**Background**

A space society wants to show that a small craft can change its orbit by the pressure of sunlight alone. It needs a solar sail CubeSat: a three-unit spacecraft that is launched closed in a standard dispenser, then opens its sail in orbit. Two craft are built a year by a small spacecraft workshop. It has no moulds or press tools, and a few technicians assemble each craft by hand.

**Goals**

- At least 28 m² of sail, opened on command within one 8-minute ground pass.
- If power fails while the sail opens, everything stays where it is.
- With the sail out, the craft turns through 90° within 3 minutes, twice an orbit.
- At least 6 W from the solar cells, with the sail facing the Sun and with it edge-on.
- Pictures that together cover the whole open sail.

**Constraints**

- CubeSat standard, three units: 100.0 ± 0.1 mm square and 340.5 ± 0.3 mm long. Four corner rails 8.5 mm wide, with edges of R1, end faces at least 6.5 mm square, and contact over at least 75% of the length.
- Closed, nothing stands more than 6.5 mm outside the rails, and whatever does must pass between dispenser rails 83 mm apart.
- Mass at most 5 kg.
- Launch: 20 g in any direction.
- No power before release: the dispenser holds two independent breaks in the supply, and a third is removed by hand before flight.
- The closed craft is powered and programmed through the dispenser's access port on one side.
- Vacuum, with the frame between -20 and +50 °C. The battery must still take charge at the cold end.

The designer's answer:

## What the numbers ask for

A square sail on four booms of length L has an area of 2L². The 28 m² needs 3.74 m; I take 4 m, which gives 32 m² in four quadrants of 8 m². Everything else follows from hiding 16 m of boom and 32 m² of film in a 100 mm square body.

Open, the craft is hard to turn. Four booms of 0.23 kg give 2 × 0.23 × 4²/3 = 2.5 kg m² about an axis in the sail's plane, and the film adds 0.25 × 32/12 = 0.7. The total is about 3.1 kg m².

## Sharing out 340.5 mm

From the payload feet up:

- Z 0 to 36: payload box with the boom drive
- to 82: boom drum
- to 274: sail bays
- to 333.5: avionics
- to 340.5: top feet

| Choice | Taken | Set aside, and why |
|---|---|---|
| Boom store | four booms wound together on one hub | four stacked coils: three more at 35 mm take 105 from the 192 mm of bays, leaving 87 for a sail pack that takes 140 when loosely folded |
| Holding without power | self-locking worm | spur train with a brake: one more device that must work, in a box 19 mm deep inside |
| Solar power | four wings that open to 160° | cells on the end face only: 6 × 0.48 = 2.9 W; wings at 90°: about 29 W facing the Sun, almost none edge-on |
| Turning | momentum wheel, with torque rods to unload it | rods alone: 0.4 A m² in 30 µT gives 12 µN m, so 90° takes about 21 minutes |

## Sixteen metres of boom on one hub

The booms are bought: cobalt-alloy strip, two layers of 0.1 mm, 35 mm high. Between a 32 mm hub and a 74 mm coil there is π/4 × (74² - 32²) = 3,500 mm², and the strips fill 4 × 4,000 × 0.2 = 3,200. That leaves 300 mm² for air, 9% of the strips' own section, so the coil must stay tight. Four sprung rockers press it with rollers, at 16 N when it is full and 9 N on the bare hub. Each boom leaves through a slit in the drum, at one of the body's diagonals, between an acetal guide and a roller.

## A drive that holds when the power goes

I allow 15 N to push out each boom: 4 × 15 × 0.037 = 2.2 N m at the spindle. The motor gives 7.7 mN m at 1.1 A. Through a 35:1 head (0.81), a 26:34 spur pair (0.95) and a 40:1 worm (0.30) this becomes 3.25 N m. The spur pair folds the train back, because motor and worm don't fit in line.

The worm's lead angle is 4.6°. An efficiency of 0.30 means a friction angle of about 10°, so the wheel can't drive the worm. At the 4.7 N m peak the worm's thrust is 4.7/0.016 = 290 N, taken by thrust bearings of 1 kN static. The spindle runs in two 6801 bearings. It needs 24 turns at 4.3 rpm, or 5.6 minutes.

## Film in open bays, wings as doors

A quadrant is 36 cm³ of film. Folded into a wedge it gets about 236 cm³, so the folds needn't be pressed hard. Doors would need their own release, so the bays stay open and the shut wings cover them. Lines from the boom tips draw the film out.

The booms cross the space where the shut wings lie, so the wings must open first. The controller starts the motor only when magnetometers on the wings show that they have turned.

Each wing has its own line tie with two burn coils, either of which cuts it. A torsion spring gives 41 N mm shut and 18 at the stop, where the cold wires ask about 13. The tie is hitched at 40 N. A wing of about 0.17 kg at 20 g asks 0.17 × 196 × 150/295 = 17 N.

## Turning the open sail

A 48 mm stainless flywheel at 7,500 rpm stores 0.06 N m s. That turns the craft at 0.06/3.1 = 0.019 rad/s, or 1.1°/s. With 12 s to spin up at 5 mN m, 90° takes about 95 s. The rotor's centre of mass lies between its two 686 bearings.

## Pieces for two craft a year

At this volume each form has to come from bar, plate or wire, so inside corners get cutter radii and nothing needs a tool of its own.

| Pieces | Material | Process |
|---|---|---|
| Boxes, deployer plates, bay block, rails, bulkhead, rockers, posts, boom clamps, brackets, stands, battery cage, gyro block, rod saddle, thrust block, hinges | aluminium 6061-T6 | milled |
| Drum, spindle | aluminium 6061-T6 | turned, then milled |
| Lid, spool flanges, disc cap | aluminium 6061-T6 | laser-cut |
| Harness tube | aluminium 6061-T6 | sawn |
| Wing bumpers; battery pads and cushions | silicone; silicone sponge | laser-cut |
| Rollers, bushes; exit guides | acetal, which runs dry | turned; milled |
| Worm | stainless 420 | turned, hardened, ground |
| Pinion; its gear | stainless 303; brass C360 | hobbed |
| Flywheel, shaft, spacers | stainless 303 | turned |
| Springs | stainless 301 | wound |
| Sail anchors, bearing retainer | stainless 304 | laser-cut |
| Wing snubbers and skids | phenolic laminate | laser-cut |
| Wings, panels, boards | FR4 | etched, as circuit boards |

Bought: booms, sail quadrants, bronze worm wheel, motors, bearings, solar cells, battery cells, torque rods, gyros, radio, antenna and cameras.

## Wires past things that turn

The main harness runs down an 8 mm tube through the bay block and the hollow spindle, so nothing twists. Thirteen fine PTFE wires cross each hinge in a slack loop. A fence and hood on the wheel's stand keep leads off the flywheel.

Two foot switches and a remove-before-flight switch each hold off one of three series switches. The hand switch and the service socket sit on the -X side.

In the dispenser the foot switches also hold off the 7.4 V rail, and with it the controllers' usual regulator. So the payload board needs a second 3.3 V regulator, which only the service socket feeds; it isn't in the model yet. It must power the three controllers past the switches, while the battery, drives and burn coils stay cut off. Diodes must keep its current out of the 7.4 V rail. At 80% efficiency it would take 3.3 × 0.3/0.8 = 1.2 W, or 0.1 A at 12 V. The charger takes at most 8.26 × 1/0.9 = 9.2 W, or about 0.8 A, so both could run through the socket's 1 A fuse.

Eight lithium-polymer cells stand on silicone sponge, which passes an estimated 0.09 W/K. If heat left only through the sponge, a 2 W heater would hold them 2/0.09 = 22 K above the frame.

## Building it, and getting back in

1. Build the spool and tensioners between the deployer plates, and close them with the drum.
2. Fit the drive and let the motor wind the booms in.
3. Add the bay block with its rails, then the avionics on their bulkhead, the frame and the lid.
4. Plug the harness and screw on the payload box, with a key reached down the bays.
5. Press in the sails, then fit and tie the wings.

The price is service: the payload box comes off only after the sails are out.

## Check against the brief

| Target | Verdict |
|---|---|
| Sail 28 m² | met: 32 m² |
| Open within 8 min | to be tested: 5.6 min, if a boom asks no more than 15 N |
| Holds without power | to be tested: the worm locks as long as friction in the greased mesh stays above about 0.08; if it's lower, the motor needs a brake |
| 90° in 3 min, twice an orbit | not shown: about 95 s for a stiff craft; the booms' sway, and the momentum that the rods must unload each orbit, have to be worked out |
| 6 W, facing and edge-on | met at the cells: 60 × 0.48 × sin 20° = 9.9 W facing, with the lid towards the Sun; 15 × 0.48 × cos 20° = 6.8 W from one wing edge-on, plus 0.48 W from a side module to cover the loss in warm cells |
| Whole sail in pictures | to be tested: two 185° cameras on opposite wings each see past the body's axis, but the body may hide a narrow strip of film close beside it; if sight lines confirm that, a camera must move |
| Rails | met: 8.5 wide with R1 edges over 80% of the length (75% asked); the feet are 7.2 wide, with 6.6 mm end faces |
| 100.0 mm square, 340.5 mm long | to be measured: drawn at these sizes, but the length adds up over several pieces |
| 6.5 mm outside the rails, 83 mm gap | met at rest: 6.3 at the hinge leaf; wings 82.2 wide |
| 5 kg | to be weighed; I estimate 4.4 |
| 20 g | missed at the wings: 5 × 33 × 295³/(384 × 22,000 × 55) = 9 mm of bow, with 0.7 mm left outside the skid; the rest to be tested |
| Three breaks, access at the side | breaks met: three series switches; access missed: the socket is within reach, but the controllers have no supply while the foot switches are pressed, until the second regulator is added |
| Vacuum, -20 to +50 °C, charging when cold | charging when cold missed by estimate: the sponge alone would leave +2 °C at the cells with the frame at -20 °C, but eight copper leads 10 mm long pass up to 8 × 0.4 × 0.13/10 = 0.04 W/K more, which brings about -5 °C, and charging stops at 0 °C; holding +5 °C needs a heater of 0.13 × 25 = 3.3 W; the rest to be tested |

Weak spots that stay open:

- A wing is tied only at its tip. Its middle can bow outwards until a phenolic skid meets the dispenser's wall. It needs a second tie or a stiffer panel, or the dispenser maker's consent, which isn't in yet.
- The hinge spring has only about 1.4 times what the cold wires ask. Their torque has to be measured, and the spring strengthened if it's higher.
- The short avionics box limits the torque rods to 0.4 A m², so they unload the wheel slowly: 5,000 s from full speed.
- The boom force and the way the film leaves its bay are estimates until a full deployment on the ground.

design.py (build123d, millimetres) builds the pieces and their assembly, and ends with product, the parts list, where each made piece names the folder of its shop programs. Its other words: bodies: what moves as one, the first standing still; joins: how the copies of a body hold; joints: a tree, each at 0 in the pose drawn; lifted: off the floor for this move; flexible: thin and springy; stops: copies that meet at the end of a range; couples: gears, screws, belts and cables; followers: pushed along until they touch; springs: their two ends; cables: drawn only; order: each copy with the way it comes from, and how far; show: about six seconds of the product at work; stands: false if it is held, hung or bolted down; in_place: wound, tied or threaded where it sits; yearly: how many are made in a year; spec: the ratings, loads, sizes and flows of such a product; drives: what moves each axis; tools: tool points with their payload; balances: it walks, flies, swims or balances. Part 1 of 3:

FILE: design.py
"""Craft frame: Z runs from the payload feet to the hinge end, and the pieces of the body are drawn at their stations on it."""

import math

from build123d import *


# ---- Body and stations -------------------------------------------------------------------------------------------
SIDE, LENGTH = 100, 340.5  # CubeSat Design Specification, 3U
RAIL, FOOT, FOOT_CHAMFER, RAIL_EDGE_R = 8.5, 7.2, 0.3, 1  # CubeSat rails 8.5 wide with R1 edges; the feet's end faces are over 6.5 square
HALF = SIDE / 2
WALL = 2.5
INNER = HALF - WALL
Z_END, Z_DECK, Z_DRUM, Z_RAIL, Z_BAY, Z_TOP = 11, 36, 82, 84.5, 274, 333.5
QUARTERS = range(4)
LEAD_IN = 0.3
PITCH = {2: 0.4, 2.5: 0.45, 2.845: 0.635, 3: 0.5, 4: 0.7, 6: 0.75, 8: 0.75}  # 2.845 is #4-40 UNC; M6 and M8 are fine
TAP_DRILL = {2: 1.6, 2.5: 2.05, 2.845: 2.25, 3: 2.5, 4: 3.3, 6: 5.25, 8: 7.25}
CLEARANCE = {2: 2.4, 2.5: 2.9, 2.845: 3.1, 3: 3.4}
DOWEL, SLIP, RUN, KNURL = 2, 2.05, 2.1, 0.06  # pins: reamed 2 where their knurl bites, 2.05 where they slip, 2.1 where something turns on them
SEAT_PRESS = 0.01  # N7 seats for the outer rings of ball bearings


def turned(point, degrees):
    """A point turned about the origin; what follows x and y is kept."""
    c, s = math.cos(math.radians(degrees)), math.sin(math.radians(degrees))
    return (point[0] * c - point[1] * s, point[0] * s + point[1] * c, *point[2:])


def fourfold(points, start=0):
    return [turned(p, start + 90 * k) for k in QUARTERS for p in points]


def mirrored(points):
    """The right half of an outline, and its left half after it."""
    return [*points, *((-p[0], *p[1:]) for p in reversed(points))]


# ---- Solar cells and wings ---------------------------------------------------------------------------------------
WING_CELL, BODY_CELL, CELL_T, CELL_ROW = (51, 25.5), (49, 25), 0.4, 27
WING_L, WING_W, WING_T = 301, 82.2, 2  # clears the 83 between the rails of a CubeSat dispenser
WING_CELLS = [(40 + 55.6 * i, CELL_ROW * j) for j in (-1, 0, 1) for i in range(5)]
END_CELLS = [(25 * i, CELL_ROW * j) for i in (-1, 1) for j in (-1, 0, 1)]
TOP_CELLS = [(0, CELL_ROW * j) for j in (-1, 0, 1)]
END_PANEL, PANEL_T = (99.6, 81.6), 0.8
TOP_OUTLINE = mirrored([(25, -40.8, 0.5), (25, -9, 1), (31, -9, 1), (31, 9, 1), (25, 9, 1), (25, 40.8, 0.5)])  # clears the wings' cables and the radio's screws
WING_ANGLES = (141, 141, 135, 137)
WING_STOP = 160
CAMERA, CAMERA_S, CAMERA_Y, CAMERA_WINGS = (8, 12, 5), 293, -33, (1, 3)  # on opposite wings, so that between them they see the whole sail
WING_PLUG = (8, 31)
BUMPER, BUMPERS = (2.8, 8, 1.5), [(WING_L - 1.8, y) for y in (-33, 33)]  # the tie draws a shut wing 0.2 into them
# Snubbers between the cells seat a shut wing in the V of its bay, on flanks at 45 degrees that can't wedge, and 1.5 clear of the rails
SNUBBER_W, SNUBBER_T, SNUBBER_Y, SNUBBER_SEAT = 11, 3, HALF - RAIL - 1.5, 1.8
SNUBBER_SS = [(WING_CELLS[i][0] + WING_CELLS[i + 1][0]) / 2 for i in (0, 2)]
SKID, SKID_S = (3, 40, 2.5), sum(SNUBBER_SS) / 2  # on the outer face: it meets the dispenser's wall before a cell can
# Each wing has its own tie: from a ring on the drum, through an eyelet, over two burn coils, to a cleat
TIE_S, EYELET, EYELET_HOLE = 295, (2, 2.55, 4, 0.4), 2.6  # eyelet: bore, shank, flange and its thickness
BURN_COIL, BURN_YS = (1.5, 6, 1.1, 3.6), (6, 11)  # diameter, length, height of its axis, reach of its feet
CLEAT, CLEAT_Y, CLEAT_HOLE = (1.55, 3, 0.4, 2), 36, 1.6  # cleat: post, flanges, their thickness, height
TIE_RING_R, TIE_RING_WIRE, TIE_RING_AT, TIE_RING_HOLE, Z_TIE = 2.2, 0.6, 47.2, 1.2, Z_TOP - TIE_S
HINGE_R = 52.3
KNUCKLE_D, HINGE_HALF, LEAF_HALF, SPRING_HALF = 4, 21, 15, 9.5
BASE_T, BASE_BACK, BASE_HALF, STOP_H = 2.5, -11, 24.5, 6
HINGE_SCREWS = [(-8, y) for y in (-20.5, 20.5)]
LEAF_ROOT, LEAF_L, LEAF_T = 3, 13, 3
LEAF_SCREWS, WING_HOLE = [(8.5, y) for y in (-11.5, 11.5)], 2.2
WIRE, COIL_R, COIL_PITCH, COIL_TURNS, LEG = 0.7, 1.8, 0.74, 24, 6
SPRING_PRELOAD = 120  # degrees left at the stop: 18 N mm there and 41 shut, against 6 (warm) to 13 (cold) that the wing's wires ask
SPRING_WRAP = 360 * COIL_TURNS + 90 - max(WING_ANGLES)
SPRING_L = COIL_PITCH * SPRING_WRAP / 360

# ---- Payload box and spindle drive ----------------------------------------------------------------------
Z_FLOOR, Z_PLATE, Z_DRIVE = 12.8, 32, 22.4
FRAME_BOSS, FRAME_SCREWS = (29.3, 39.3), mirrored([(33.3, -43.3), (33.3, 43.3)])  # a key reaches these screws down the bays
FLOOR_WINDOW, FLOOR_WINDOW_SIZE = (-35, 19), (16, 20)
Z_PORT, SAFETY_Y, SERVICE_Y, SAFETY_D, SERVICE_D = 19, 31, -31, 6, 8  # on the -X side, in the access port zone of a CubeSat dispenser
CELL_LEAD_Y, Z_CELL_LEAD, LEAD_HOLE, LEAD_BUSH = 8, 13.7, 1.5, (0.8, 1.65)  # bush: bore, outside
WORM_MODULE, WHEEL_TEETH, WHEEL_FACE, WORM_D, WORM_HALF = 0.8, 40, 6, 10, 7.5
LEAD_ANGLE = math.degrees(math.asin(WORM_MODULE / WORM_D))  # 4.6 degrees: it locks itself
WORM_LEAD = math.pi * WORM_MODULE / math.cos(math.radians(LEAD_ANGLE))
SPUR_MODULE, PINION_TEETH, GEAR_TEETH, SPUR_FACE, SPUR_HUB_D, SPUR_L = 0.5, 26, 34, 4, 9, 8
WORM_BACKLASH, SPUR_BACKLASH, FLAT = 0.1, 0.05, 0.4
WORM_END_PLAY = 0.2  # between its thrust bearings, whose seats are both dowelled
WORM_X = 21.1
MOTOR_X = WORM_X + SPUR_MODULE * (PINION_TEETH + GEAR_TEETH) / 2
MOTOR_D, MOTOR_L, MOTOR_PILOT, MOTOR_PCD, MOTOR_SHAFT = 16, 60, 7, 11, 3
THRUST_Y, BRACKET_Y, SPUR_Y, BRACKET_T, BLOCK_L, BLOCK_W = -17, 23, 29.5, 6, 12, 12.6
WORM_END = SPUR_Y + SPUR_L
WHEEL_HUB_D, WHEEL_HUB_H, Z_WHEEL_SCREW, WHEEL_SCREW_SIDES = 21, 8.2, 28, (2, 3)
WHEEL_R, THROAT = WHEEL_TEETH * WORM_LEAD / 2 / math.pi, 0.45  # pitch radius, and how much higher the teeth stand at their ends
BRACKET_SCREWS = [(x, BRACKET_Y + BRACKET_T / 2) for x in (11.5, 43)]
BRACKET_DOWEL = (29, BRACKET_Y + BRACKET_T / 2)
BLOCK_SCREWS = [(WORM_X + x, THRUST_Y - 9) for x in (-3.2, 3.2)]
BLOCK_DOWEL = (WORM_X, THRUST_Y - 2.5)
BIG_BEARING, SMALL_BEARING = (12, 21, 5), (4, 9, 4)  # 6801 and 684: bore, outside, width
THRUST_BEARING, THRUST_WASHER = (4, 10, 4), 1.2  # F4-10M, 1 kN static: one at each end of the worm takes its 140 to 290 N
BIG_SEAT, THRUST_SEAT, THRUST_SUNK = BIG_BEARING[1] - SEAT_PRESS, THRUST_BEARING[1] + 0.1, 2.5
SMALL_SEAT, SMALL_FLOAT, BEARING_THROAT = SMALL_BEARING[1] + 0.02, 0.5, 7.5  # the worm's radial bearings float in slip seats, and take no thrust
PAYLOAD_SCREWS, PAYLOAD_GAP = [(-41, 4), (-42, -31), (-4, -42), (-17, -19)], 3
ANTENNA, ANTENNA_SIZE, ANTENNA_SCREWS = (-16.5, 35), (24, 24, 12), [(-25, 43.5), (-8, 26.5)]
ANTENNA_EXIT, ANTENNA_EXIT_D = (ANTENNA[0], 44), 3  # the whip springs out along -Z, square to the booms and the sail
PLATE_TAPS = [*PAYLOAD_SCREWS, *ANTENNA_SCREWS, *BRACKET_SCREWS, *BLOCK_SCREWS]

# ---- Boom deployer: a lane's y runs along its boom -----------------------------------------------------------------
DRUM_D, DRUM_WALL, SLIT_W = 96, 1.5, 3
LANE = 5  # turns the booms so that they leave at the diagonals
DRUM_BORE = DRUM_D - 2 * DRUM_WALL
DRUM_LIP_D, Z_LIP = 68, 80.8
Z_MOUTH, MOUTH_GROOVE, MOUTH_FLAT = Z_DECK - 1.5, 2.1, 36  # the drum's slit mouth is sunk into the payload frame, which takes the pull of the wings' ties
Z_LOWER, Z_UPPER, BOSS_D, Z_BOSS = 37, 77, 26, 83.5
Z_BOOM = (Z_LOWER + Z_UPPER) / 2
BOOM_L, BOOM_H, BOOM_T = 4000, 35, 0.2
HUB_D, HUB_FLAT, HUB_H, COIL_D, SPINDLE_BORE, SHOULDER_D = 32, 11.5, 35.2, 74, 8.5, 14.5  # the coil has 9% of air between its wraps
BOOM_X, WRAP_SQUEEZE = COIL_D / 2 + BOOM_T / 2, 0.05  # the rollers press the outer wrap into the coil
FLANGE_D, FLANGE_T, FLANGE_SCREWS = 75, 2, fourfold([(12.5, 0)], 45)
FLANGE_WINDOWS, FLANGE_WINDOW_D = [turned((27, 0), 45 * k + 22.5) for k in range(8)], 11
CLAMP_W, CLAMP_BOLTS, CLAMP_SEAT, BOLT = 19, (-9, 9), 12.9, 2.845
TIP_Y, TIP_T, TIP_H, TIP_EYE = 25.2, 2.4, 39, (28.3, 17.5)
ROLLER_D, CORNER_ROLLER_D, CORNER_ROLLER = 6, 5, (34.4, 22)
GUIDE_Y, GUIDE_DOWEL = 16, (40, 18.7)
# A rocker points back from its pivot, so that its roller presses the coil before the strip leaves it, from the full coil down to the bare hub
PIVOT, PIVOT_D, ROCKER_ARM, ROCKER_H, ROCKER_BOSS_R, CHEEK, ROCKER_WEB = (42, 0), 4, 33, 34, 4.2, 5, 18.5
BUSH_D, BUSH_FLANGE_D, BUSH_L, BUSH_FLANGE_L = 5.5, 7, 4.8, 2.9
# Its torsion spring presses the roller with 16 N on the full coil, and with 9 N on the hub
TENSION_WIRE, TENSION_R, TENSION_PITCH, TENSION_WRAP, TENSION_LEGS, TENSION_WIND = 1.7, 3.2, 1.75, 12 * 360 + 40, (9.5, 16), 90
TENSION_START, TENSION_L = 150, TENSION_PITCH * TENSION_WRAP / 360  # where the post's leg leaves the coils
POST_X, POST_Y, POST_R, POST_SCREW, POST_DOWEL = 38, (4.6, 15.8), 46.2, (41, 12.4), (41.5, 7.3)


def rocker_heading(coil_d):
    """From the pivot to the roller, when that lies on a coil of this diameter."""
    reach = (coil_d + ROLLER_D) / 2
    return 180 + math.degrees(math.acos((PIVOT[0]**2 + ROCKER_ARM**2 - reach**2) / (2 * PIVOT[0] * ROCKER_ARM)))


ROCKER_HEADING = rocker_heading(COIL_D + 2 * WRAP_SQUEEZE)
ROCKER_SWING = math.ceil(ROCKER_HEADING - rocker_heading(HUB_D))


def in_rocker(point):
    """A lane's point in its rocker, which is drawn turned over."""
    x, y = turned((point[0] - PIVOT[0], point[1] - PIVOT[1]), -ROCKER_HEADING)
    return x, -y


def on_leg(beyond, along):
    """A lane's point beside the leg of the spring that bears on the rocker."""
    x, y = turned((TENSION_R + beyond, along), TENSION_START + TENSION_WRAP)
    return PIVOT[0] + x, PIVOT[1] + y


SPRING_PIN = in_rocker(on_leg((TENSION_WIRE + DOWEL) / 2, TENSION_LEGS[1] - 2))
PIVOTS, POST_SCREWS = fourfold([PIVOT], LANE), fourfold([POST_SCREW], LANE)
LANE_DOWELS, CORNER_PINS = fourfold([POST_DOWEL, GUIDE_DOWEL], LANE), fourfold([CORNER_ROLLER], LANE)

# ---- Sail bays: the block's x and y run along its webs ---------------------------------------------------------------
WEB_REACH, WEB_RIM_T, RECESS_X, RECESS_Z = 61.7, 10, 53, (87.5, 265)
WEB_T, RECESS_R = 2, (8.5, 3.5)
PACK_Z, PACK_RIB, PACK_SQUEEZE = (RECESS_Z[0], 228), 3, 0.02  # a wedge of folded film lies in each open bay, between the floor and a rib
FLANK, FLANK_Z = 3, (RECESS_Z[0] + RECESS_R[1], RECESS_Z[1] - RECESS_R[1])  # the recesses' outer edges slope at 45 degrees: two parallel flanks that hold a pack lightly
ANCHOR_HOLE, TAB_T, TAB_HOLE, ANCHOR_WELL = 2.7, 0.5, 2.2, 6  # an anchor lies under a drum screw; its eye, over a hole in the drum's lip, holds a quadrant's inner corner
ANCHOR_L = math.dist(PIVOT, POST_SCREW)
BEVEL, BEVEL_TIP, BEVEL_FROM = 1, 1.5, 39  # where the film is drawn over an edge
BEVEL_OFF = BEVEL_TIP - BEVEL
FOOT_BEVELS = [(RECESS_X - RECESS_R[1], RECESS_Z[0] + BEVEL_OFF), (WEB_REACH + 2, Z_RAIL - BEVEL_OFF)]  # where each ends
SNUBBER_H = HINGE_R - WING_T / 2 - SNUBBER_Y - WEB_RIM_T / math.sqrt(2)  # down to where its flank begins
BAY_FOOT_D, BAY_FOOT_SCREWS, BAY_FOOT_DOWEL = 66, fourfold([(24, 0)]), (-29.5, 0)
RAIL_PINS, RAIL_PIN_D, RAIL_PIN_L, RAIL_TOP_PIN = (100, 257), 3, 8, (46.5, 46.5)
TUBE_D, TUBE_WALL, TUBE_RELIEF, TUBE_Z = 8, 0.5, 8.3, (Z_DRIVE - WHEEL_FACE / 2, 283)

# ---- Avionics ---------------------------------------------------------------------------------------------
Z_SHELF, Z_LID, CAVITY_R, REBATE, LUG, LUG_T = 281, 331, 14, 1.2, 36.5, 3
TIE_SCREWS = fourfold([(40.9, 40.9)])
LID_SCREWS = fourfold([(HINGE_R + x, y) for x, y in HINGE_SCREWS])
FEET = fourfold([(HALF - FOOT / 2, HALF - FOOT / 2)])
PLUNGER_L, LEAD_GROOVE = 10, (16, 40.8, 326, 330)  # groove: cutter, its centre on the diagonal, from, to
WING_SLOT, GROMMET = (38, 33.5), (17, 5)
BATTERY, BATTERY_Y, BATTERY_SUNK, POCKET_DEPTH, HEATER_T = (7.5, 38, 23), -25.8, 5, 3, 0.15
# The pack touches only silicone sponge, 0.09 W/K in all, so that its heater holds it 22 K over the frame; the sponge also takes up the cells' tolerance and swelling
PAD_W, PAD_T, PAD_SQUEEZE, CUSHION, CUSHION_SQUEEZE, BATTERY_GAP = 6, 2, 0.6, (22, 32, 5), 1.4, 0.7
PAD_YS, CAGE_PAD_YS = [BATTERY_Y + y for y in (-12, 12)], [BATTERY_Y + y for y in (-12, 4)]
BATTERY_XS, PACK_L = [(i - 3.5) * BATTERY[0] for i in range(8)], 8 * BATTERY[0] - 0.05
BATTERY_ROOM = (PACK_L + 2 * (HEATER_T + CUSHION[2] - CUSHION_SQUEEZE), BATTERY[1] + 2 * (HEATER_T + BATTERY_GAP))
Z_BATTERY = Z_SHELF - BATTERY_SUNK + PAD_T - PAD_SQUEEZE
PROTECTOR, PROTECTOR_Y = (56, 7, 1.5), -14
Z_CAGE_PAD, CAGE_WALL = Z_BATTERY + BATTERY[2] - PAD_SQUEEZE, 1.2
CAGE_H, CAGE_POCKET, CAGE_SCREWS, CAGE_SEAT = 22, Z_CAGE_PAD + PAD_T - Z_SHELF, mirrored([(40, -22), (40, -4)]), 16.2
STACK_SCREWS, STACK_GAP, BOARD_T = mirrored([(40, -31), (40, 5)]), 7, 1.6
Z_POWER, Z_SENSOR, Z_MAIN = (304.5 + k * (STACK_GAP + BOARD_T) for k in range(3))
STACK_OUTLINE = mirrored([(36, -46, 2), (36, -36, 2), (46, -36, 2), (46, 12, 2), (7, 12, 1), (7, -13, 2)])
PAYLOAD_OUTLINE = [(-46, 21, 2), (-46, -37.5, 2), (-27.5, -37.5, 2), (-27.5, -46, 2), (12, -46, 2), (12, -17.5, 2), (-7.5, -17.5, 5), (-17.5, -7.5, 5), (-17.5, 21, 2)]
Z_PAYLOAD_BOARD = Z_PLATE - PAYLOAD_GAP
Z_WHEEL, WHEEL_D, WHEEL_Y, WHEEL_L, WHEEL_WEB = 306, 48, 24, 21, 3
STAND_Y, STAND_T, STAND_L, STAND_R, EAR_T, STAND_SCREWS = 16, 7, 25, 15, 6, [(x, 18.5) for x in (-20, 20)]
STAND_DOWEL, RETAINER_X, RETAINER_T = (0, 18.5), 11, 1.5
STATOR_LEAD_R, STAND_HOLE, STAND_BUSH = 11, 3, (2.1, 3.1)  # bush: bore, outside
# A fence and a hood, of one piece with the stand, part the flywheel from all wiring; the hood's sides end short of the frame and of the rod along Z
FENCE_T, HOOD_X, HOOD_Z, HOOD_R, HOOD_GAP, HOOD_YS = 1.5, 26.5, (298, Z_LID - 0.5), WHEEL_D / 2 + 1, 10, (40, 35)
WHEEL_BEARING, WHEEL_THROAT = (6, 13, 5), 11.5  # 686, 440 N static; the rotor's centre of mass lies between the two
WHEEL_SEAT, SHAFT_WASHER = WHEEL_BEARING[1] + 0.02, (2.7, 8, 0.8)  # a slip seat, in which the outer rings are bonded
STATOR, ROTOR, STATOR_Y = (16, 27, 10), (27.6, 33, 10), 25  # bore, outside, length
ROD_D, ROD_L, Z_ROD, ROD_X_AT, ROD_Y_AT, ROD_Z_AT = 10, 48, 287.5, (0, 10.6), (-30.5, 21), (29.7, 40)  # as long as this short box allows
SADDLE_SCREWS, SADDLE_H, SADDLE_SEAT, SADDLE_R = [(-39.5, y) for y in (18, 24)], 13.5, 8.2, 6.5
GYRO, GYRO_BLOCK, GYRO_BLOCK_H, GYRO_SCREWS = (12, 12, 4), (32, 14, 46, 34), 16, [(x, 30.5) for x in (36.5, 42.5)]
RADIO_Y, RADIO_SIZE, RADIO_SCREWS = -20.5, (70, 25, 4.5), [(x, -20.5) for x in (-32.5, 32.5)]
DISC, Z_DISC, DISC_FLOOR, DISC_CAP = (15, 48, 0.6), 307, HALF - 1.5, (2.2, 20, 0.5)  # bore (an optical disc's 15), outside, thickness; trimmed to this short wall
SHELF_SCREWS, SHELF_VENTS = [*CAGE_SCREWS, *STAND_SCREWS, *SADDLE_SCREWS, *GYRO_SCREWS], [(-16, 1), (-24, 1), (-24, 9)]

# Where the boards' sockets stand, seen along Z; those at the edge of the stack open toward +Y
EDGE_Y, NOTCH_X, NOTCH_Y = STACK_OUTLINE[3][1], *STACK_OUTLINE[5][:2]
TOP_PLUG = (-26.5, 0)
GH_PITCH, BATTERY_WIRES = 1.25, ("red", "black") * 3 + ("white", "yellow")  # JST GH, 1 A a contact: plus and return three times, thermistor, heater
POWER_SOCKETS = {"harness": (-NOTCH_X, 1), "battery": (0, NOTCH_Y), "foot -X": (-23, EDGE_Y), "foot +X": (20, EDGE_Y), "bus": (30.5, EDGE_Y)}  # each plug has 9.5 of run to the fence
SENSOR_SOCKETS = {"wheel": (0, NOTCH_Y), "bus": (-30, EDGE_Y), "rods": (-18.5, EDGE_Y), "gyros": (21, EDGE_Y), "rod Z": (32, EDGE_Y)}
MAIN_SOCKETS = {"harness": (-NOTCH_X, -1), "sensor bus": SENSOR_SOCKETS["bus"], "power bus": POWER_SOCKETS["bus"], "top": (-18.5, EDGE_Y), "radio": (17, EDGE_Y)}
WING_SOCKETS = [((26, -4), 90), ((-24, -8), 90), ((-30, -24), 180), ((10, -36.5), 0)]  # they lie flat on the main board: mouth, and the way that it faces
PAYLOAD_SOCKETS = {"power": (-21.5, 3.5), "data": (-25.5, -5.5), "motor": (1, -34), "antenna": (-29, 5.5), "safety": (-41, -4), "service": (-38.5, -13), "end": (-24, -19)}
END_SOCKETS = {"payload": (FLOOR_WINDOW[0], FLOOR_WINDOW[1] - 5), "cells": (FLOOR_WINDOW[0], FLOOR_WINDOW[1] + 3)}


# ---- Features ----------------------------------------------------------------------------------------------------------
DOWN, UP = (Align.CENTER, Align.CENTER, Align.MAX), (Align.CENTER, Align.CENTER, Align.MIN)


def outline(corners):
    """A face through corners (x, y, radius)."""
    with BuildSketch() as face:
        with BuildLine():
            FilletPolyline(*[c[:2] for c in corners], radius=[c[2] for c in corners], close=True)
        make_face()
    return face.sketch if face.face().normal_at().Z > 0 else Sketch([-face.face()])


def on_top(z, points):
    return Locations(*[(x, y, z) for x, y in points])


def beneath(z, points):
    return Locations(*[Location((x, y, z), (180, 0, 0)) for x, y in points])


def facing(way, *points):
    """Places on a face that looks that way."""
    return Locations(*[Plane(p, z_dir=way) for p in points])


def bore(d, depth, lead_in=0.0):
    Cylinder(d / 2, depth, align=DOWN, mode=Mode.SUBTRACT)
    if lead_in:
        Cone(d / 2, d / 2 + lead_in, lead_in, align=DOWN, mode=Mode.SUBTRACT)


def drilled(d, depth):
    """A blind hole that ends in the drill's point."""
    bore(d, depth)
    with Locations((0, 0, -depth)):
        Cone(0, d / 2, 0.3 * d, align=DOWN, mode=Mode.SUBTRACT)


def tapped(size, depth):
    """A blind thread, drilled two pitches deeper."""
    bore(size, depth)
    drilled(TAP_DRILL[size], depth + 2 * PITCH[size])


def reamed(d, depth):
    """A blind pin hole, drilled 0.6 deeper."""
    bore(d, depth, 0.2)
    drilled(round(d - 0.2, 1), depth + 0.6)


def countersunk(size, depth):
    """For an ISO 10642 head."""
    bore(CLEARANCE[size], depth, (2.24 * size - CLEARANCE[size]) / 2)


def counterbored(size, depth, sunk):
    bore(CLEARANCE[size], depth)
    bore(2 * size, sunk)


def lathe_section(*corners):
    """Half a section (radius, z), to be revolved about Z."""
    with BuildSketch(Plane.XZ) as section:
        Polygon(*corners, align=None)
    return section.sketch


def involute_teeth(module, teeth, backlash):
    """Section of a 20 degree spur wheel, with a tooth on +X."""
    pitch_r, pressure = module * teeth / 2, math.radians(20)
    base_r, root_r, tip_r = pitch_r * math.cos(pressure), pitch_r - 1.25 * module, pitch_r + module
    involute = lambda a: math.tan(a) - a
    half = lambda r: math.degrees(math.pi / 2 / teeth - backlash / 2 / pitch_r + involute(pressure) - involute(math.acos(min(base_r / r, 1))))
    with BuildSketch() as wheel:
        with BuildLine():
            for k in range(teeth):
                at = lambda r, hand, n=k: turned((r, 0), 360 * n / teeth + hand * half(r))
                ThreePointArc(at(root_r, -1), at(pitch_r, -1), at(tip_r, -1))
                Line(at(tip_r, -1), at(tip_r, 1))
                ThreePointArc(at(tip_r, 1), at(pitch_r, 1), at(root_r, 1))
                Line(at(root_r, 1), at(root_r, -1, k + 1))
        make_face()
    return wheel.sketch


def add_box(z0, z1):
    with BuildSketch(Plane.XY.offset(z0)) as section:
        RectangleRounded(SIDE, SIDE, RAIL_EDGE_R)
    extrude(section.sketch, z1 - z0)


def add_feet(z0, z1):
    near = HALF - FOOT
    foot = outline([(near, near, 2.3), (HALF, near, RAIL_EDGE_R), (HALF, HALF, RAIL_EDGE_R), (near, HALF, RAIL_EDGE_R)])
    with BuildSketch(Plane.XY.offset(z0)) as feet:
        with PolarLocations(0, 4):
            add(foot)
    extrude(feet.sketch, z1 - z0)


def at_height(z, sketch):
    return Plane.XY.offset(z) * sketch


# ---- Structure -----------------------------------------------------------------------------------------------------------
def make_payload_frame():
    with BuildPart() as frame:
        add_box(Z_END, Z_DECK)
        add_feet(0, Z_END)
        chamfer(frame.edges().group_by(Axis.Z)[0], FOOT_CHAMFER)
        x, y = FRAME_BOSS
        room = outline(mirrored([(x, -INNER, 4.2), (x, -y, 3), (INNER, -y, 4.2), (INNER, y, 4.2), (x, y, 3), (x, INNER, 4.2)]))
        extrude(at_height(Z_FLOOR, room), Z_DECK, mode=Mode.SUBTRACT)
        with BuildSketch(Plane.XY.offset(Z_PLATE)):
            RectangleRounded(2 * INNER, 2 * INNER, 4.2)  # seat of the lower plate
        extrude(amount=Z_DECK - Z_PLATE, mode=Mode.SUBTRACT)
        with Locations((0, 0, Z_DECK)):
            bore(DRUM_D + 0.1, Z_DECK - Z_MOUTH)  # round the drum's mouth
        with BuildSketch(Plane.XY.offset(Z_END)):
            with Locations(FLOOR_WINDOW):
                RectangleRounded(*FLOOR_WINDOW_SIZE, 4.2)  # for the end panel's sockets
        extrude(amount=Z_FLOOR - Z_END, mode=Mode.SUBTRACT)
        with on_top(Z_PLATE, FRAME_SCREWS):
            tapped(3, 7)
        for k in QUARTERS:
            with facing(turned((1, 0, 0), 90 * k), turned((HALF, CELL_LEAD_Y, Z_CELL_LEAD), 90 * k)):
                bore(LEAD_HOLE, WALL)  # lead of the side cell
        for y, d in ((SAFETY_Y, SAFETY_D), (SERVICE_Y, SERVICE_D)):
            with facing((-1, 0, 0), (-HALF, y, Z_PORT)):
                bore(d, WALL)
        with on_top(Z_FLOOR, [ANTENNA_EXIT]):
            bore(ANTENNA_EXIT_D, Z_FLOOR - Z_END)
    return frame.part


def make_lower_plate():
    with BuildPart() as plate:
        with BuildSketch(Plane.XY.offset(Z_PLATE)):
            RectangleRounded(2 * INNER - 0.1, 2 * INNER - 0.1, 4.2)
        extrude(amount=Z_DECK - Z_PLATE)
        with BuildSketch(Plane.XY.offset(Z_MOUTH)):  # a groove for the drum's mouth, which runs out at the sides
            Circle(DRUM_BORE / 2 + MOUTH_GROOVE)
            Rectangle(SIDE, MOUTH_FLAT)
            Rectangle(MOUTH_FLAT, SIDE)
        extrude(amount=Z_DECK - Z_MOUTH, mode=Mode.SUBTRACT)
        with Locations((0, 0, Z_MOUTH)):
            Cylinder(DRUM_BORE / 2 - 0.05, Z_LOWER - Z_MOUTH, align=UP)
        chamfer(plate.edges().group_by(Axis.Z)[-1], LEAD_IN)
        with Locations((0, 0, Z_PLATE)):
            Cylinder(BOSS_D / 2, 1, align=DOWN)
        with Locations((0, 0, Z_LOWER)):
            bore(BIG_SEAT, BIG_BEARING[2], LEAD_IN)
            bore(BIG_BEARING[1] - 2, 6)
        with on_top(Z_DECK, FRAME_SCREWS):
            countersunk(3, Z_DECK - Z_PLATE)
        with on_top(Z_LOWER, [*LANE_DOWELS, *CORNER_PINS, BRACKET_DOWEL, BLOCK_DOWEL]):
            bore(DOWEL, 5, 0.2)
        with on_top(Z_LOWER, PIVOTS):
            bore(PIVOT_D, 5, 0.2)
        with beneath(Z_PLATE, POST_SCREWS):
            counterbored(2.5, 5, 2.6)
        with beneath(Z_PLATE, PLATE_TAPS):
            bore(2.5, 5)
    return plate.part


def make_upper_plate():
    rim, step, boss, seat = DRUM_BORE / 2 - 0.05, DRUM_LIP_D / 2 - 0.05, BOSS_D / 2 - 0.02, BIG_SEAT / 2
    with BuildPart() as plate:
        revolve(lathe_section((seat + LEAD_IN, Z_UPPER), (rim, Z_UPPER), (rim, Z_LIP - LEAD_IN), (rim - LEAD_IN, Z_LIP), (step, Z_LIP), (step, Z_DRUM), (boss, Z_DRUM),
                              (boss, Z_BOSS - LEAD_IN), (boss - LEAD_IN, Z_BOSS), (seat - 1, Z_BOSS), (seat - 1, Z_UPPER + BIG_BEARING[2]), (seat, Z_UPPER + BIG_BEARING[2]), (seat, Z_UPPER + LEAD_IN)), Axis.Z)
        with beneath(Z_UPPER, [*LANE_DOWELS, *CORNER_PINS]):
            bore(SLIP, 5, 0.2)
        with beneath(Z_UPPER, [BAY_FOOT_DOWEL]):
            bore(DOWEL, 5, 0.2)
        with beneath(Z_UPPER, PIVOTS):
            bore(PIVOT_D + SLIP - DOWEL, 5, 0.2)
        with on_top(Z_LIP, POST_SCREWS):
            bore(CLEARANCE[2.5], 4)
        with on_top(Z_DRUM, BAY_FOOT_SCREWS):
            bore(3, 5)
    return plate.part


def make_drum():
    mouth, out, inside = Z_MOUTH + 0.2, DRUM_D / 2, DRUM_BORE / 2
    with BuildPart() as drum:
        revolve(lathe_section((inside + LEAD_IN, mouth), (out - LEAD_IN, mouth), (out, mouth + LEAD_IN), (out, Z_DRUM), (DRUM_LIP_D / 2, Z_DRUM), (DRUM_LIP_D / 2, Z_LIP), (inside, Z_LIP), (inside, mouth + LEAD_IN)), Axis.Z)
        with BuildSketch(Plane.XY.offset(Z_MOUTH)):
            with PolarLocations(0, 4), Locations((BOOM_X, TIP_Y)):
                Rectangle(SLIT_W, 10, align=(Align.CENTER, Align.MIN))
        extrude(amount=Z_DRUM - Z_MOUTH, mode=Mode.SUBTRACT)
        with on_top(Z_DRUM, fourfold([POST_SCREW])):
            bore(CLEARANCE[2.5], Z_DRUM - Z_LIP)
        with on_top(Z_DRUM, fourfold([PIVOT])):
            bore(ANCHOR_WELL, Z_DRUM - Z_LIP)
        for k in QUARTERS:
            with facing(turned((1, 0, 0), 90 * k - LANE), *[turned((out, y, Z_TIE), 90 * k - LANE) for y in (-TIE_RING_R, TIE_RING_R)]):
                bore(TIE_RING_HOLE, DRUM_WALL + 1)  # for the ring of a wing's tie
    return drum.part


def web_faces():
    """The eight faces of the bay block's rims: x along the web, y along the body, and the way out of the bay."""
    return [(Plane(turned((0, -hand * WEB_RIM_T / 2, 0), 90 * k), x_dir=turned((1, 0, 0), 90 * k), z_dir=turned((0, -1, 0), 90 * k)), hand) for k in QUARTERS for hand in (1, -1)]


def recess(z0, z1):
    x0, (r0, r1) = WEB_RIM_T / 2, RECESS_R
    return outline([(x0, z0, r0), (RECESS_X, z0, r1), (RECESS_X, z1, r1), (x0, z1, r0)])


def flank():
    with BuildSketch() as sweep_of_cutter:
        with Locations((RECESS_X - BEVEL_OFF, sum(FLANK_Z) / 2)):
            SlotCenterToCenter(FLANK_Z[1] - FLANK_Z[0], 2 * (FLANK + BEVEL_OFF), rotation=90)
    return sweep_of_cutter.sketch


def foot_bevel(x, z):
    with BuildSketch() as sweep_of_cutter:
        with Locations(((BEVEL_FROM + x) / 2, z)):
            SlotCenterToCenter(x - BEVEL_FROM, 2 * BEVEL_TIP)
    return sweep_of_cutter.sketch


def make_bay_block():
    rim, depth = WEB_RIM_T / 2, (WEB_RIM_T - WEB_T) / 2
    with BuildPart() as block:
        with BuildSketch(Plane.XY.offset(Z_RAIL)):
            Rectangle(2 * WEB_REACH, WEB_RIM_T)
            Rectangle(WEB_RIM_T, 2 * WEB_REACH)
        extrude(amount=Z_BAY - Z_RAIL)
        foot = turned((BAY_FOOT_D / 2, 0), math.degrees(math.asin(2 * rim / BAY_FOOT_D)))
        with BuildSketch(Plane.XY.offset(Z_RAIL)) as floor:
            Circle(BAY_FOOT_D / 2)
            Rectangle(2 * WEB_REACH, WEB_RIM_T)
            Rectangle(WEB_RIM_T, 2 * WEB_REACH)
            fillet([v for v in floor.vertices() if abs(max(abs(v.X), abs(v.Y)) - foot[0]) < 0.01], 3.5)
        extrude(amount=RECESS_Z[0] + RECESS_R[0] - Z_RAIL)
        with Locations((0, 0, Z_RAIL)):
            Cylinder(BAY_FOOT_D / 2, Z_RAIL - Z_DRUM, align=DOWN)
        bay = outline([(rim, RECESS_Z[0], RECESS_R[0]), (70, RECESS_Z[0], 0), (70, Z_BAY, 0), (rim, Z_BAY, 0)])
        for face, hand in web_faces():
            extrude(face * bay, 40, dir=face.z_dir * hand, mode=Mode.SUBTRACT)
            for ends in (PACK_Z, (PACK_Z[1] + PACK_RIB, RECESS_Z[1])):
                extrude(face * recess(*ends), depth, dir=-face.z_dir * hand, mode=Mode.SUBTRACT)
            extrude(face * flank(), FLANK + BEVEL_OFF - 0.1, dir=-face.z_dir * hand, taper=45, mode=Mode.SUBTRACT)
            for end in FOOT_BEVELS:
                extrude(face * foot_bevel(*end), BEVEL_TIP - 0.3, dir=-face.z_dir * hand, taper=45, mode=Mode.SUBTRACT)
        with BuildSketch(Plane.XY.offset(Z_RAIL)):
            with PolarLocations(0, 4), Locations((WEB_REACH + BEVEL_OFF, rim), (WEB_REACH + BEVEL_OFF, -rim)):
                RegularPolygon(BEVEL_TIP, 4)
        extrude(amount=Z_BAY - Z_RAIL, mode=Mode.SUBTRACT)
        with beneath(Z_DRUM, [(0, 0)]):
            bore(BOSS_D, Z_BOSS - Z_DRUM + 0.2, LEAD_IN)
            bore(TUBE_D + 0.1, Z_BAY - Z_DRUM)
        with on_top(Z_BAY, [(0, 0)]):
            drilled(TUBE_RELIEF, (Z_BAY - Z_DRUM) / 2)
        with on_top(RECESS_Z[0], [turned(p, -45) for p in BAY_FOOT_SCREWS]):
            countersunk(3, RECESS_Z[0] - Z_DRUM)
        with beneath(Z_DRUM, [turned(BAY_FOOT_DOWEL, -45)]):
            bore(SLIP, RECESS_Z[0] - Z_DRUM, 0.2)
        with on_top(Z_BAY, [turned(p, -45) for p in TIE_SCREWS]):
            tapped(3, 7)
        for k in QUARTERS:
            with facing(turned((1, 0, 0), 90 * k), *[turned((WEB_REACH, 0, z), 90 * k) for z in RAIL_PINS]):
                reamed(RAIL_PIN_D + 0.02, RAIL_PIN_L / 2 + 0.3)
            with facing(turned((0, 1, 0), 90 * k), *[turned((WEB_REACH - 2.2, rim, z), 90 * k) for z in RAIL_PINS]):
                bore(2, rim - 0.8)
    return block.part


def make_rail():
    near, flat = HALF - RAIL, WEB_REACH * math.sqrt(2) - (HALF - RAIL)
    with BuildPart() as rail:
        extrude(at_height(Z_RAIL, outline([(flat, near, 0), (HALF, near, RAIL_EDGE_R), (HALF, HALF, RAIL_EDGE_R), (near, HALF, RAIL_EDGE_R), (near, flat, 0)])), Z_BAY - Z_RAIL - 0.1)
        for plane in (Plane.XZ, Plane.YZ):
            with BuildSketch(plane) as bevels:
                with Locations((near, Z_RAIL), (HALF, Z_RAIL)):
                    RegularPolygon(BEVEL, 4)
            extrude(bevels.sketch, SIDE, both=True, mode=Mode.SUBTRACT)
        with facing((-1, -1, 0), *[turned((WEB_REACH, 0, z), 45) for z in RAIL_PINS]):
            reamed(RAIL_PIN_D, RAIL_PIN_L / 2)
        with on_top(Z_BAY - 0.1, [RAIL_TOP_PIN]):
            reamed(DOWEL, 3.9)
    return rail.part


def make_sail_anchor():
    with BuildPart() as anchor:
        with BuildSketch():
            with Locations((ANCHOR_L / 2, 0)):
                SlotCenterToCenter(ANCHOR_L, 5)
            with Locations((0, 0), (ANCHOR_L, 0)):
                Circle(ANCHOR_HOLE / 2, mode=Mode.SUBTRACT)
        extrude(amount=TAB_T)
    return anchor.part


def make_harness_tube():
    with BuildPart() as tube:
        with BuildSketch(Plane.XY.offset(TUBE_Z[0])):
            Circle(TUBE_D / 2)
            Circle(TUBE_D / 2 - TUBE_WALL, mode=Mode.SUBTRACT)
        extrude(amount=TUBE_Z[1] - TUBE_Z[0])
    return tube.part


def cavity(grown):
    with BuildSketch() as section:
        RectangleRounded(2 * (INNER + grown), 2 * (INNER + grown), CAVITY_R + grown)
    return section.sketch


def make_bulkhead():
    with BuildPart() as plate:
        extrude(at_height(Z_BAY, cavity(REBATE - 0.05)), Z_SHELF - Z_BAY)
        chamfer(plate.edges().group_by(Axis.Z)[-1], LEAD_IN)
        with BuildSketch(Plane.XY.offset(Z_SHELF)):  # seat of the battery
            with Locations((0, BATTERY_Y)):
                RectangleRounded(*BATTERY_ROOM, 3.2)
        extrude(amount=-BATTERY_SUNK, mode=Mode.SUBTRACT)
        with BuildSketch(Plane.XY.offset(Z_SHELF)):  # pockets that save mass
            with Locations((-20, 5), (20, 5)):
                RectangleRounded(16, 16, 3.2)
            add(outline(mirrored([(19, 24, 3.2), (22, 27, 3.2), (22, 43, 3.2)])))
        extrude(amount=-POCKET_DEPTH, mode=Mode.SUBTRACT)
        with on_top(Z_SHELF, [(0, 0)]):
            bore(TUBE_D + 0.1, 7, LEAD_IN)
        with on_top(Z_SHELF, SHELF_VENTS):
            bore(6, 7)
        with on_top(Z_SHELF, TIE_SCREWS):
            bore(CLEARANCE[3], 7)
        with on_top(Z_SHELF, SHELF_SCREWS):
            tapped(2.5, 4.7)
        with on_top(Z_SHELF, [STAND_DOWEL]):
            reamed(DOWEL, 3)
    return plate.part


def make_avionics_frame():
    cutter, reach, groove_from, groove_to = LEAD_GROOVE
    with BuildPart() as frame:
        add_box(Z_BAY, Z_TOP)
        add_feet(Z_TOP, LENGTH)
        chamfer(frame.edges().group_by(Axis.Z)[-1], FOOT_CHAMFER)
        extrude(at_height(Z_BAY, cavity(REBATE)), Z_SHELF - Z_BAY, mode=Mode.SUBTRACT)
        between_lugs = outline(fourfold([(INNER, -LUG, 3.5), (INNER, LUG, 3.5), (LUG, LUG, 4)]))
        extrude(at_height(Z_SHELF, between_lugs & cavity(0)), LUG_T, mode=Mode.SUBTRACT)
        extrude(at_height(Z_SHELF + LUG_T, cavity(0)), Z_TOP - Z_SHELF - LUG_T, mode=Mode.SUBTRACT)
        x, y = LID_SCREWS[1]
        ledge = outline([(INNER + 1, y - 8, 0), (INNER + 1, y + 8, 0), (INNER, y + 8, 0), (INNER, y + 3, 3.1), (x - 3, y + 3, 2.9), (x - 3, y - 3, 2.9), (INNER, y - 3, 3.1), (INNER, y - 8, 0)])
        with BuildSketch(Plane.XY.offset(Z_LID)):
            with PolarLocations(0, 4), Locations((0, 0), (0, -2 * y)):
                add(ledge)
        extrude(amount=-7)
        with on_top(Z_LID, LID_SCREWS):
            bore(2.5, 7)
        with on_top(Z_SHELF + LUG_T, TIE_SCREWS):
            bore(CLEARANCE[3], LUG_T)
        with on_top(groove_to, fourfold([(reach, reach)])):
            bore(cutter, groove_to - groove_from)  # lets the foot switches' leads in
        with on_top(LENGTH, FEET):
            bore(4, LENGTH - groove_to + 1)
            drilled(TAP_DRILL[4], LENGTH - groove_from - 1)
        with beneath(Z_BAY, fourfold([RAIL_TOP_PIN])):
            reamed(SLIP, 4.3)
        with facing((0, 1, 0), (0, HALF, Z_DISC)):
            bore(DISC[1] + 0.4, HALF - DISC_FLOOR)  # seat of the data disc on the far side
        with facing((0, 1, 0), (0, DISC_FLOOR, Z_DISC)):
            Cylinder(DISC[0] / 2 - 0.05, DISC[2] - 0.1, align=UP)
        with facing((0, 1, 0), (0, HALF, Z_DISC)):
            bore(2, WALL)
    return frame.part


def make_disc_cap():
    return ring(*DISC_CAP)


def make_lid():
    with BuildPart() as lid:
        extrude(at_height(Z_LID, cavity(-0.1)), Z_TOP - Z_LID)
        with BuildSketch(Plane.XY.offset(Z_LID)):
            with PolarLocations(0, 4), Locations(WING_SLOT):
                SlotOverall(*GROMMET, rotation=90)
            with Locations(TOP_PLUG):
                RectangleRounded(7, 12, 1.6)
        extrude(amount=Z_TOP - Z_LID, mode=Mode.SUBTRACT)
        with on_top(Z_TOP, LID_SCREWS):
            bore(CLEARANCE[2.5], Z_TOP - Z_LID)
        with on_top(Z_TOP, RADIO_SCREWS):
            countersunk(2, Z_TOP - Z_LID)
    return lid.part


# ---- Spool and tensioners ---------------------------------------------------------------------------------------
SPINDLE_Z = (TUBE_Z[0], Z_LOWER + 0.05, Z_BOOM - HUB_H / 2, Z_BOOM + HUB_H / 2, Z_UPPER - 0.05, Z_DRUM)


def make_spindle():
    z0, z1, z2, z3, z4, z5 = SPINDLE_Z
    hole, shaft, shoulder, hub, c = SPINDLE_BORE / 2, BIG_BEARING[0] / 2, SHOULDER_D / 2, HUB_D / 2, LEAD_IN
    with BuildPart() as spindle:
        revolve(lathe_section((hole, z0), (shaft - c, z0), (shaft, z0 + c), (shaft, z1), (shoulder, z1), (shoulder, z2), (hub, z2), (hub, z3),
                              (shoulder, z3), (shoulder, z4), (shaft, z4), (shaft, z5 - c), (shaft - c, z5), (hole, z5)), Axis.Z)
        with BuildSketch(Plane.XY.offset(z2)):
            Circle(hub + 1)
            Rectangle(2 * HUB_FLAT, 2 * HUB_FLAT, mode=Mode.SUBTRACT)
        extrude(amount=HUB_H, mode=Mode.SUBTRACT)
        for k in WHEEL_SCREW_SIDES:
            with facing(turned((1, 0, 0), 90 * k), turned((shaft, 0, Z_WHEEL_SCREW), 90 * k)):
                bore(SLIP, shaft - hole + 0.5)  # for the dog points that carry the torque
        for k in QUARTERS:
            with facing(turned((1, 0, 0), 90 * k), *[turned((HUB_FLAT, 0, Z_BOOM + z), 90 * k) for z in CLAMP_BOLTS]):
                bore(BOLT, HUB_FLAT - hole + 0.5)
        for face in (on_top(z3, FLANGE_SCREWS), beneath(z2, FLANGE_SCREWS)):
            with face:
                tapped(2, 4.7)
    return spindle.part


def make_flange():
    with BuildPart() as flange:
        with BuildSketch():
            Circle(FLANGE_D / 2)
            Circle(SHOULDER_D / 2 + 0.15, mode=Mode.SUBTRACT)
            with Locations(*FLANGE_WINDOWS):
                Circle(FLANGE_WINDOW_D / 2, mode=Mode.SUBTRACT)
        extrude(amount=FLANGE_T)
        with on_top(FLANGE_T, FLANGE_SCREWS):
            countersunk(2, FLANGE_T)
    return flange.part


def make_boom_clamp():
    with BuildPart() as clamp:
        with BuildSketch():
            Circle(HUB_D / 2)
            with Locations((HUB_FLAT + BOOM_T, 0)):
                Rectangle(10, CLAMP_W, align=(Align.MIN, Align.CENTER), mode=Mode.INTERSECT)
        extrude(amount=BOOM_H / 2, both=True)
        with facing((1, 0, 0), *[(HUB_D / 2, 0, z) for z in CLAMP_BOLTS]):
            bore(CLEARANCE[BOLT], 5)
            bore(5, HUB_D / 2 - CLAMP_SEAT)
    return clamp.part


def make_boom_coil():
    """Four booms wound on together."""
    # Four wraps are drawn as one
    step, gap = 4 * BOOM_T, 0.1
    with BuildSketch() as parting:
        with BuildLine():
            ends = []
            for r0 in (HUB_D / 2 + step - gap, HUB_D / 2 + step):
                arcs = [CenterArc(turned((-step / 2, step / 2), 90 * n), r0 + step * n, 90 * n, 90) for n in range(25)]
                ends.append((arcs[0] @ 0, arcs[-1] @ 1))
            for a, b in zip(*ends):
                Line(a, b)
        make_face()
    with BuildPart() as coil:
        with BuildSketch():
            Circle(COIL_D / 2 + WRAP_SQUEEZE)
            Circle(HUB_D / 2, mode=Mode.SUBTRACT)
            with PolarLocations(0, 4):
                add(parting.sketch, mode=Mode.SUBTRACT)
                with Locations((HUB_FLAT, -CLAMP_W / 2)):
                    Rectangle(BOOM_T, CLAMP_W / 2 + HUB_FLAT - 0.2, align=Align.MIN)
        extrude(amount=BOOM_H / 2, both=True)
        for k in QUARTERS:
            with facing(turned((1, 0, 0), 90 * k), *[turned((HUB_FLAT + 1, 0, z), 90 * k) for z in CLAMP_BOLTS]):
                bore(CLEARANCE[BOLT], 2)
    return coil.part


def make_boom_end():
    """The free end of a boom, with the fitting that stops it and takes the sail's rings."""
    with BuildPart() as end:
        with BuildSketch():
            with Locations((BOOM_X, TIP_Y)):
                Rectangle(TIP_T, 10, align=(Align.CENTER, Align.MIN))
            Circle(DRUM_D / 2, mode=Mode.INTERSECT)
        extrude(amount=TIP_H / 2, both=True)
        with Locations((BOOM_X, TIP_Y, 0)):
            Box(BOOM_T, TIP_Y + ROLLER_D / 2, BOOM_H, align=(Align.CENTER, Align.MAX, Align.CENTER))
        with facing((1, 0, 0), (BOOM_X + 2, *TIP_EYE)):
            bore(1.5, 4)
    return end.part


def make_rocker():
    """Pivot at the origin, roller on +X, the coil toward +Y."""
    window, clear, boss, nose = ROCKER_H - 2 * CHEEK, COIL_D / 2 + 0.7, ROCKER_BOSS_R, ROLLER_D / 2 - 0.6
    with BuildPart() as rocker:
        with BuildSketch():
            add(outline([(-boss, boss, 4), (-boss, -3.2, 4), (ROCKER_WEB, -9.5, 20), (ROCKER_ARM + nose, -nose, 3), (ROCKER_ARM + nose, nose, nose)]))
            with Locations(in_rocker((0, 0))):
                Circle(clear, mode=Mode.SUBTRACT)
                Circle(POST_R, mode=Mode.INTERSECT)
        extrude(amount=ROCKER_H / 2, both=True)
        with BuildSketch(Plane.XZ):  # windows for the spring and for the roller
            with Locations((ROCKER_WEB - 15, 0), (ROCKER_ARM - ROLLER_D / 2 - 2.2 + 15, 0)):
                RectangleRounded(30, window, 2.1)
        extrude(amount=12, both=True, mode=Mode.SUBTRACT)
        for face, z in ((on_top, ROCKER_H / 2), (beneath, -ROCKER_H / 2)):
            with face(z, [(0, 0)]):
                bore(BUSH_D, CHEEK, 0.2)
            with face(z, [SPRING_PIN, (ROCKER_ARM, 0)]):
                bore(DOWEL, CHEEK, 0.2)
    return rocker.part


def roller(d, length):
    r, hole, c = d / 2, RUN / 2, LEAD_IN
    with BuildPart() as body:
        revolve(lathe_section((hole, -length / 2), (r - c, -length / 2), (r, c - length / 2), (r, length / 2 - c), (r - c, length / 2), (hole, length / 2)), Axis.Z)
    return body.part


def make_coil_roller():
    return roller(ROLLER_D, ROCKER_H - 2 * CHEEK - 0.2)


def make_corner_roller():
    return roller(CORNER_ROLLER_D, Z_UPPER - Z_LOWER - 0.3)

def make_pivot_bush():
    """Flange above z = 0; the shank is pressed into a rocker's cheek."""
    hole, shank, flange, c = (PIVOT_D + RUN - DOWEL) / 2, BUSH_D / 2 + 0.02, BUSH_FLANGE_D / 2, LEAD_IN
    with BuildPart() as bush:
        revolve(lathe_section((hole, -BUSH_L), (shank - c, -BUSH_L), (shank, c - BUSH_L), (shank, 0), (flange, 0), (flange, BUSH_FLANGE_L), (hole, BUSH_FLANGE_L)), Axis.Z)
    return bush.part


def torsion_spring(wire_d, radius, pitch, wrap, legs):
    """Wound about z from a leg on +X that points to -Y."""
    with BuildPart() as spring:
        with BuildLine() as wire:
            coil = Helix(pitch, pitch * wrap / 360, radius)
        with BuildSketch(Plane(coil @ 0, z_dir=coil % 0)):
            Circle(wire_d / 2)
        sweep(path=wire.line, is_frenet=True)
        for place, way, leg in zip((coil @ 0, coil @ 1), (Vector(0, -1, 0), Vector(turned((0, 1, 0), wrap))), legs):
            with Locations(Plane(place - way * 0.2, z_dir=way)):
                Cylinder(wire_d / 2 - 0.02, leg + 0.2, align=UP)
    return spring.part


def make_tension_spring():
    return torsion_spring(TENSION_WIRE, TENSION_R, TENSION_PITCH, TENSION_WRAP, TENSION_LEGS)


SEAT = Pos(*PIVOT) * Rot(0, 0, TENSION_START - 180) * Pos(-TENSION_R - TENSION_WIRE / 2, 0)  # in a lane: the flat of a post that the spring's leg lies on, x outward


def in_seat(point):
    return tuple((SEAT.inverse() * Pos(*point)).position)[:2]


def lane_strip(x, y0, y1, width=12, r=POST_R):
    """What lies between a boom and the drum."""
    with BuildSketch() as strip:
        Circle(r)
        with Locations((x, y0)):
            Rectangle(width, y1 - y0, align=Align.MIN, mode=Mode.INTERSECT)
    return strip.sketch


def make_post():
    """Drawn on the seat of the spring's leg."""
    half = (Z_UPPER - Z_LOWER) / 2
    with BuildPart() as post:
        extrude(SEAT.inverse() * lane_strip(POST_X, *POST_Y), half, both=True)
        Box(10, 60, ROCKER_H - 2 * CHEEK, align=(Align.MIN, Align.CENTER, Align.CENTER), mode=Mode.SUBTRACT)
        for face, z in ((on_top, half), (beneath, -half)):
            with face(z, [in_seat(POST_SCREW)]):
                tapped(2.5, 6.3)
            with face(z, [in_seat(POST_DOWEL)]):
                reamed(DOWEL if face is on_top else SLIP, 3.2)
    return post.part


def make_exit_guide():
    """The drum keeps it from turning on its dowels."""
    half = (Z_UPPER - Z_LOWER) / 2
    with BuildPart() as guide:
        extrude(lane_strip(BOOM_X + BOOM_T / 2 + 0.1, GUIDE_Y, TIP_Y - 0.05, 5, DRUM_BORE / 2 - 0.05), half, both=True)
        for face, z in ((on_top, half), (beneath, -half)):
            with face(z, [GUIDE_DOWEL]):
                reamed(DOWEL, 3.2)
    return guide.part


def make_sail_quadrant():
    """Eight square metres of film, z-folded into a strip, and across into a wedge. It lies in the bay between the webs on +X and +Y."""
    # The shut wing covers it; then a boom at each side draws it out of the open bay, fold by fold
    rim, floor, edge, (z0, z1), r = WEB_RIM_T / 2, WEB_T / 2, RECESS_X + FLANK + PACK_SQUEEZE, PACK_Z, RECESS_R[0]
    with BuildPart() as sail:
        with BuildSketch(Plane.XY.offset(z0)):
            Polygon((rim, rim), (rim, floor), (edge - rim + floor, floor), (edge, rim), ((edge + rim) / 2, (edge + rim) / 2), align=None)
        extrude(amount=z1 - z0)
        side = outline([(rim, z0, r), (edge - 12, z0, 0), (edge + 1, z0 + 13, 0), (edge + 1, z1 - 13, 0), (edge - 12, z1, 0), (rim, z1, r)])
        extrude(Plane.XZ * side, edge, dir=(0, 1, 0), mode=Mode.INTERSECT)
        mirror(about=Plane((0, 0, 0), z_dir=(1, -1, 0)))
    return sail.part


# ---- Spindle drive: shafts and gears are drawn along their own z, which lies along the craft's Y ------------------
WORM_SHOULDERS = (THRUST_Y + THRUST_BEARING[2], BRACKET_Y - THRUST_BEARING[2] - WORM_END_PLAY)
WORM_JOURNALS = (THRUST_Y - SMALL_FLOAT - SMALL_BEARING[2], BRACKET_Y + SMALL_FLOAT + SMALL_BEARING[2] + 0.5)  # where they end
WORM_STEPS = [(4, WORM_JOURNALS[0], WORM_SHOULDERS[0]), (7.6, WORM_SHOULDERS[0], -WORM_HALF), (WORM_D + 2 * WORM_MODULE, -WORM_HALF, WORM_HALF),
              (7.6, WORM_HALF, WORM_SHOULDERS[1]), (4, WORM_SHOULDERS[1], WORM_JOURNALS[1]), (3.97, WORM_JOURNALS[1], WORM_END)]
WORM_ROOT_D = WORM_D - 2.5 * WORM_MODULE
WORM_GROOVE = WORM_LEAD / 2 - 2.5 * WORM_MODULE * math.tan(math.radians(20))  # width at the root
SET_SCREW_Z = SPUR_L - 2


def stepped(steps):
    """Half section of a shaft through (diameter, from, to), chamfered at its ends."""
    (d0, z0, _), (d1, _, z1) = steps[0], steps[-1]
    corners = [(d / 2, z) for d, *ends in steps for z in ends]
    return lathe_section((0, z0), (d0 / 2 - LEAD_IN, z0), (d0 / 2, z0 + LEAD_IN), *corners[1:-1], (d1 / 2, z1 - LEAD_IN), (d1 / 2 - LEAD_IN, z1), (0, z1))


def make_worm():
    """Hardened, with polished flanks and ground journals; the mesh has a vacuum grease of PFPE with molybdenum disulphide."""
    root, deep = WORM_ROOT_D / 2, 2.5 * WORM_MODULE
    flare = deep * math.tan(math.radians(20))
    groove = lathe_section((root, -WORM_GROOVE / 2), (root + deep, -WORM_GROOVE / 2 - flare), (root + deep, WORM_GROOVE / 2 + flare), (root, WORM_GROOVE / 2))
    turn = Solid.sweep(groove.face(), Wire([Edge.make_helix(WORM_LEAD, WORM_LEAD, root)]), is_frenet=True)
    with BuildPart() as worm:
        revolve(stepped(WORM_STEPS), Axis.Z)
        for k in range(-4, 4):
            add(Pos(0, 0, k * WORM_LEAD) * turn, mode=Mode.SUBTRACT)
        with Locations((0, FLAT - 2, SPUR_Y + SPUR_FACE)):
            Box(6, 1, SPUR_L, align=(Align.CENTER, Align.MAX, Align.MIN), mode=Mode.SUBTRACT)
    return worm.part


def tooth_flank(r, z, hand):
    """Degrees from the middle of a tooth to where the worm's thread passes it nearest, at that radius and height."""
    passes = []
    for angle in range(-30, 31):
        x, y = turned((r, 0), angle)
        reach = math.hypot(WORM_X - x, z)
        if reach <= WORM_D / 2 + 1.5 * WORM_MODULE:
            half_groove = WORM_LEAD / 4 - WORM_BACKLASH / 2 + (reach - WORM_D / 2) * math.tan(math.radians(20))
            slant = WORM_LEAD * math.atan2(z, WORM_X - x) / math.tau
            passes.append(hand * angle + math.degrees((half_groove - hand * (y - slant)) / WHEEL_R))
    return hand * min(passes)


def throated_teeth(z):
    """The worm wheel's section at a height, with a tooth on +X."""
    radii = (WORM_X - math.sqrt((WORM_D / 2 + 1.25 * WORM_MODULE)**2 - z**2), WHEEL_R + WORM_MODULE + THROAT * (2 * z / WHEEL_FACE)**2)
    root, middle, tip = ([(r, tooth_flank(r, z, hand)) for hand in (-1, 1)] for r in (radii[0], sum(radii) / 2, radii[1]))
    with BuildSketch() as wheel:
        with BuildLine():
            for k in range(WHEEL_TEETH):
                at = lambda place, n=k: turned((place[0], 0), 360 * n / WHEEL_TEETH + place[1])
                ThreePointArc(at(root[0]), at(middle[0]), at(tip[0]))
                Line(at(tip[0]), at(tip[1]))
                ThreePointArc(at(tip[1]), at(middle[1]), at(root[1]))
                Line(at(root[1]), at(root[0], k + 1))
        make_face()
    return at_height(z, wheel.sketch)


def make_worm_wheel():
    """Teeth about z = 0, which wrap the worm and touch it along lines; two dog-point screws pin the hub to the spindle."""
    with BuildPart() as wheel:
        loft([throated_teeth(z) for z in (-WHEEL_FACE / 2, 0, WHEEL_FACE / 2)])
        Cylinder(WHEEL_HUB_D / 2, WHEEL_HUB_H, align=UP)
        with Locations((0, 0, WHEEL_HUB_H)):
            bore(BIG_BEARING[0] + 0.02, WHEEL_HUB_H + WHEEL_FACE / 2, LEAD_IN)
        for k in WHEEL_SCREW_SIDES:
            with facing(turned((1, 0, 0), 90 * k), turned((WHEEL_HUB_D / 2, 0, Z_WHEEL_SCREW - Z_DRIVE), 90 * k)):
                bore(3, WHEEL_HUB_D / 2 - 5)
    return wheel.part


def spur_gear(teeth, shaft):
    with BuildPart() as gear:
        extrude(involute_teeth(SPUR_MODULE, teeth, SPUR_BACKLASH), SPUR_FACE)
        Cylinder(SPUR_HUB_D / 2, SPUR_L, align=UP)
        with Locations((0, 0, SPUR_L)):
            bore(shaft, SPUR_L, LEAD_IN)
        with facing((0, -1, 0), (0, -SPUR_HUB_D / 2, SET_SCREW_Z)):
            bore(2, SPUR_HUB_D / 2 - 0.8)
    return gear.part


def make_worm_gear():
    return spur_gear(GEAR_TEETH, SMALL_BEARING[0])


def make_pinion():
    return spur_gear(PINION_TEETH, MOTOR_SHAFT + 0.02)


MOTOR_HOLES = [(0, y) for y in (-MOTOR_PCD / 2, MOTOR_PCD / 2)]
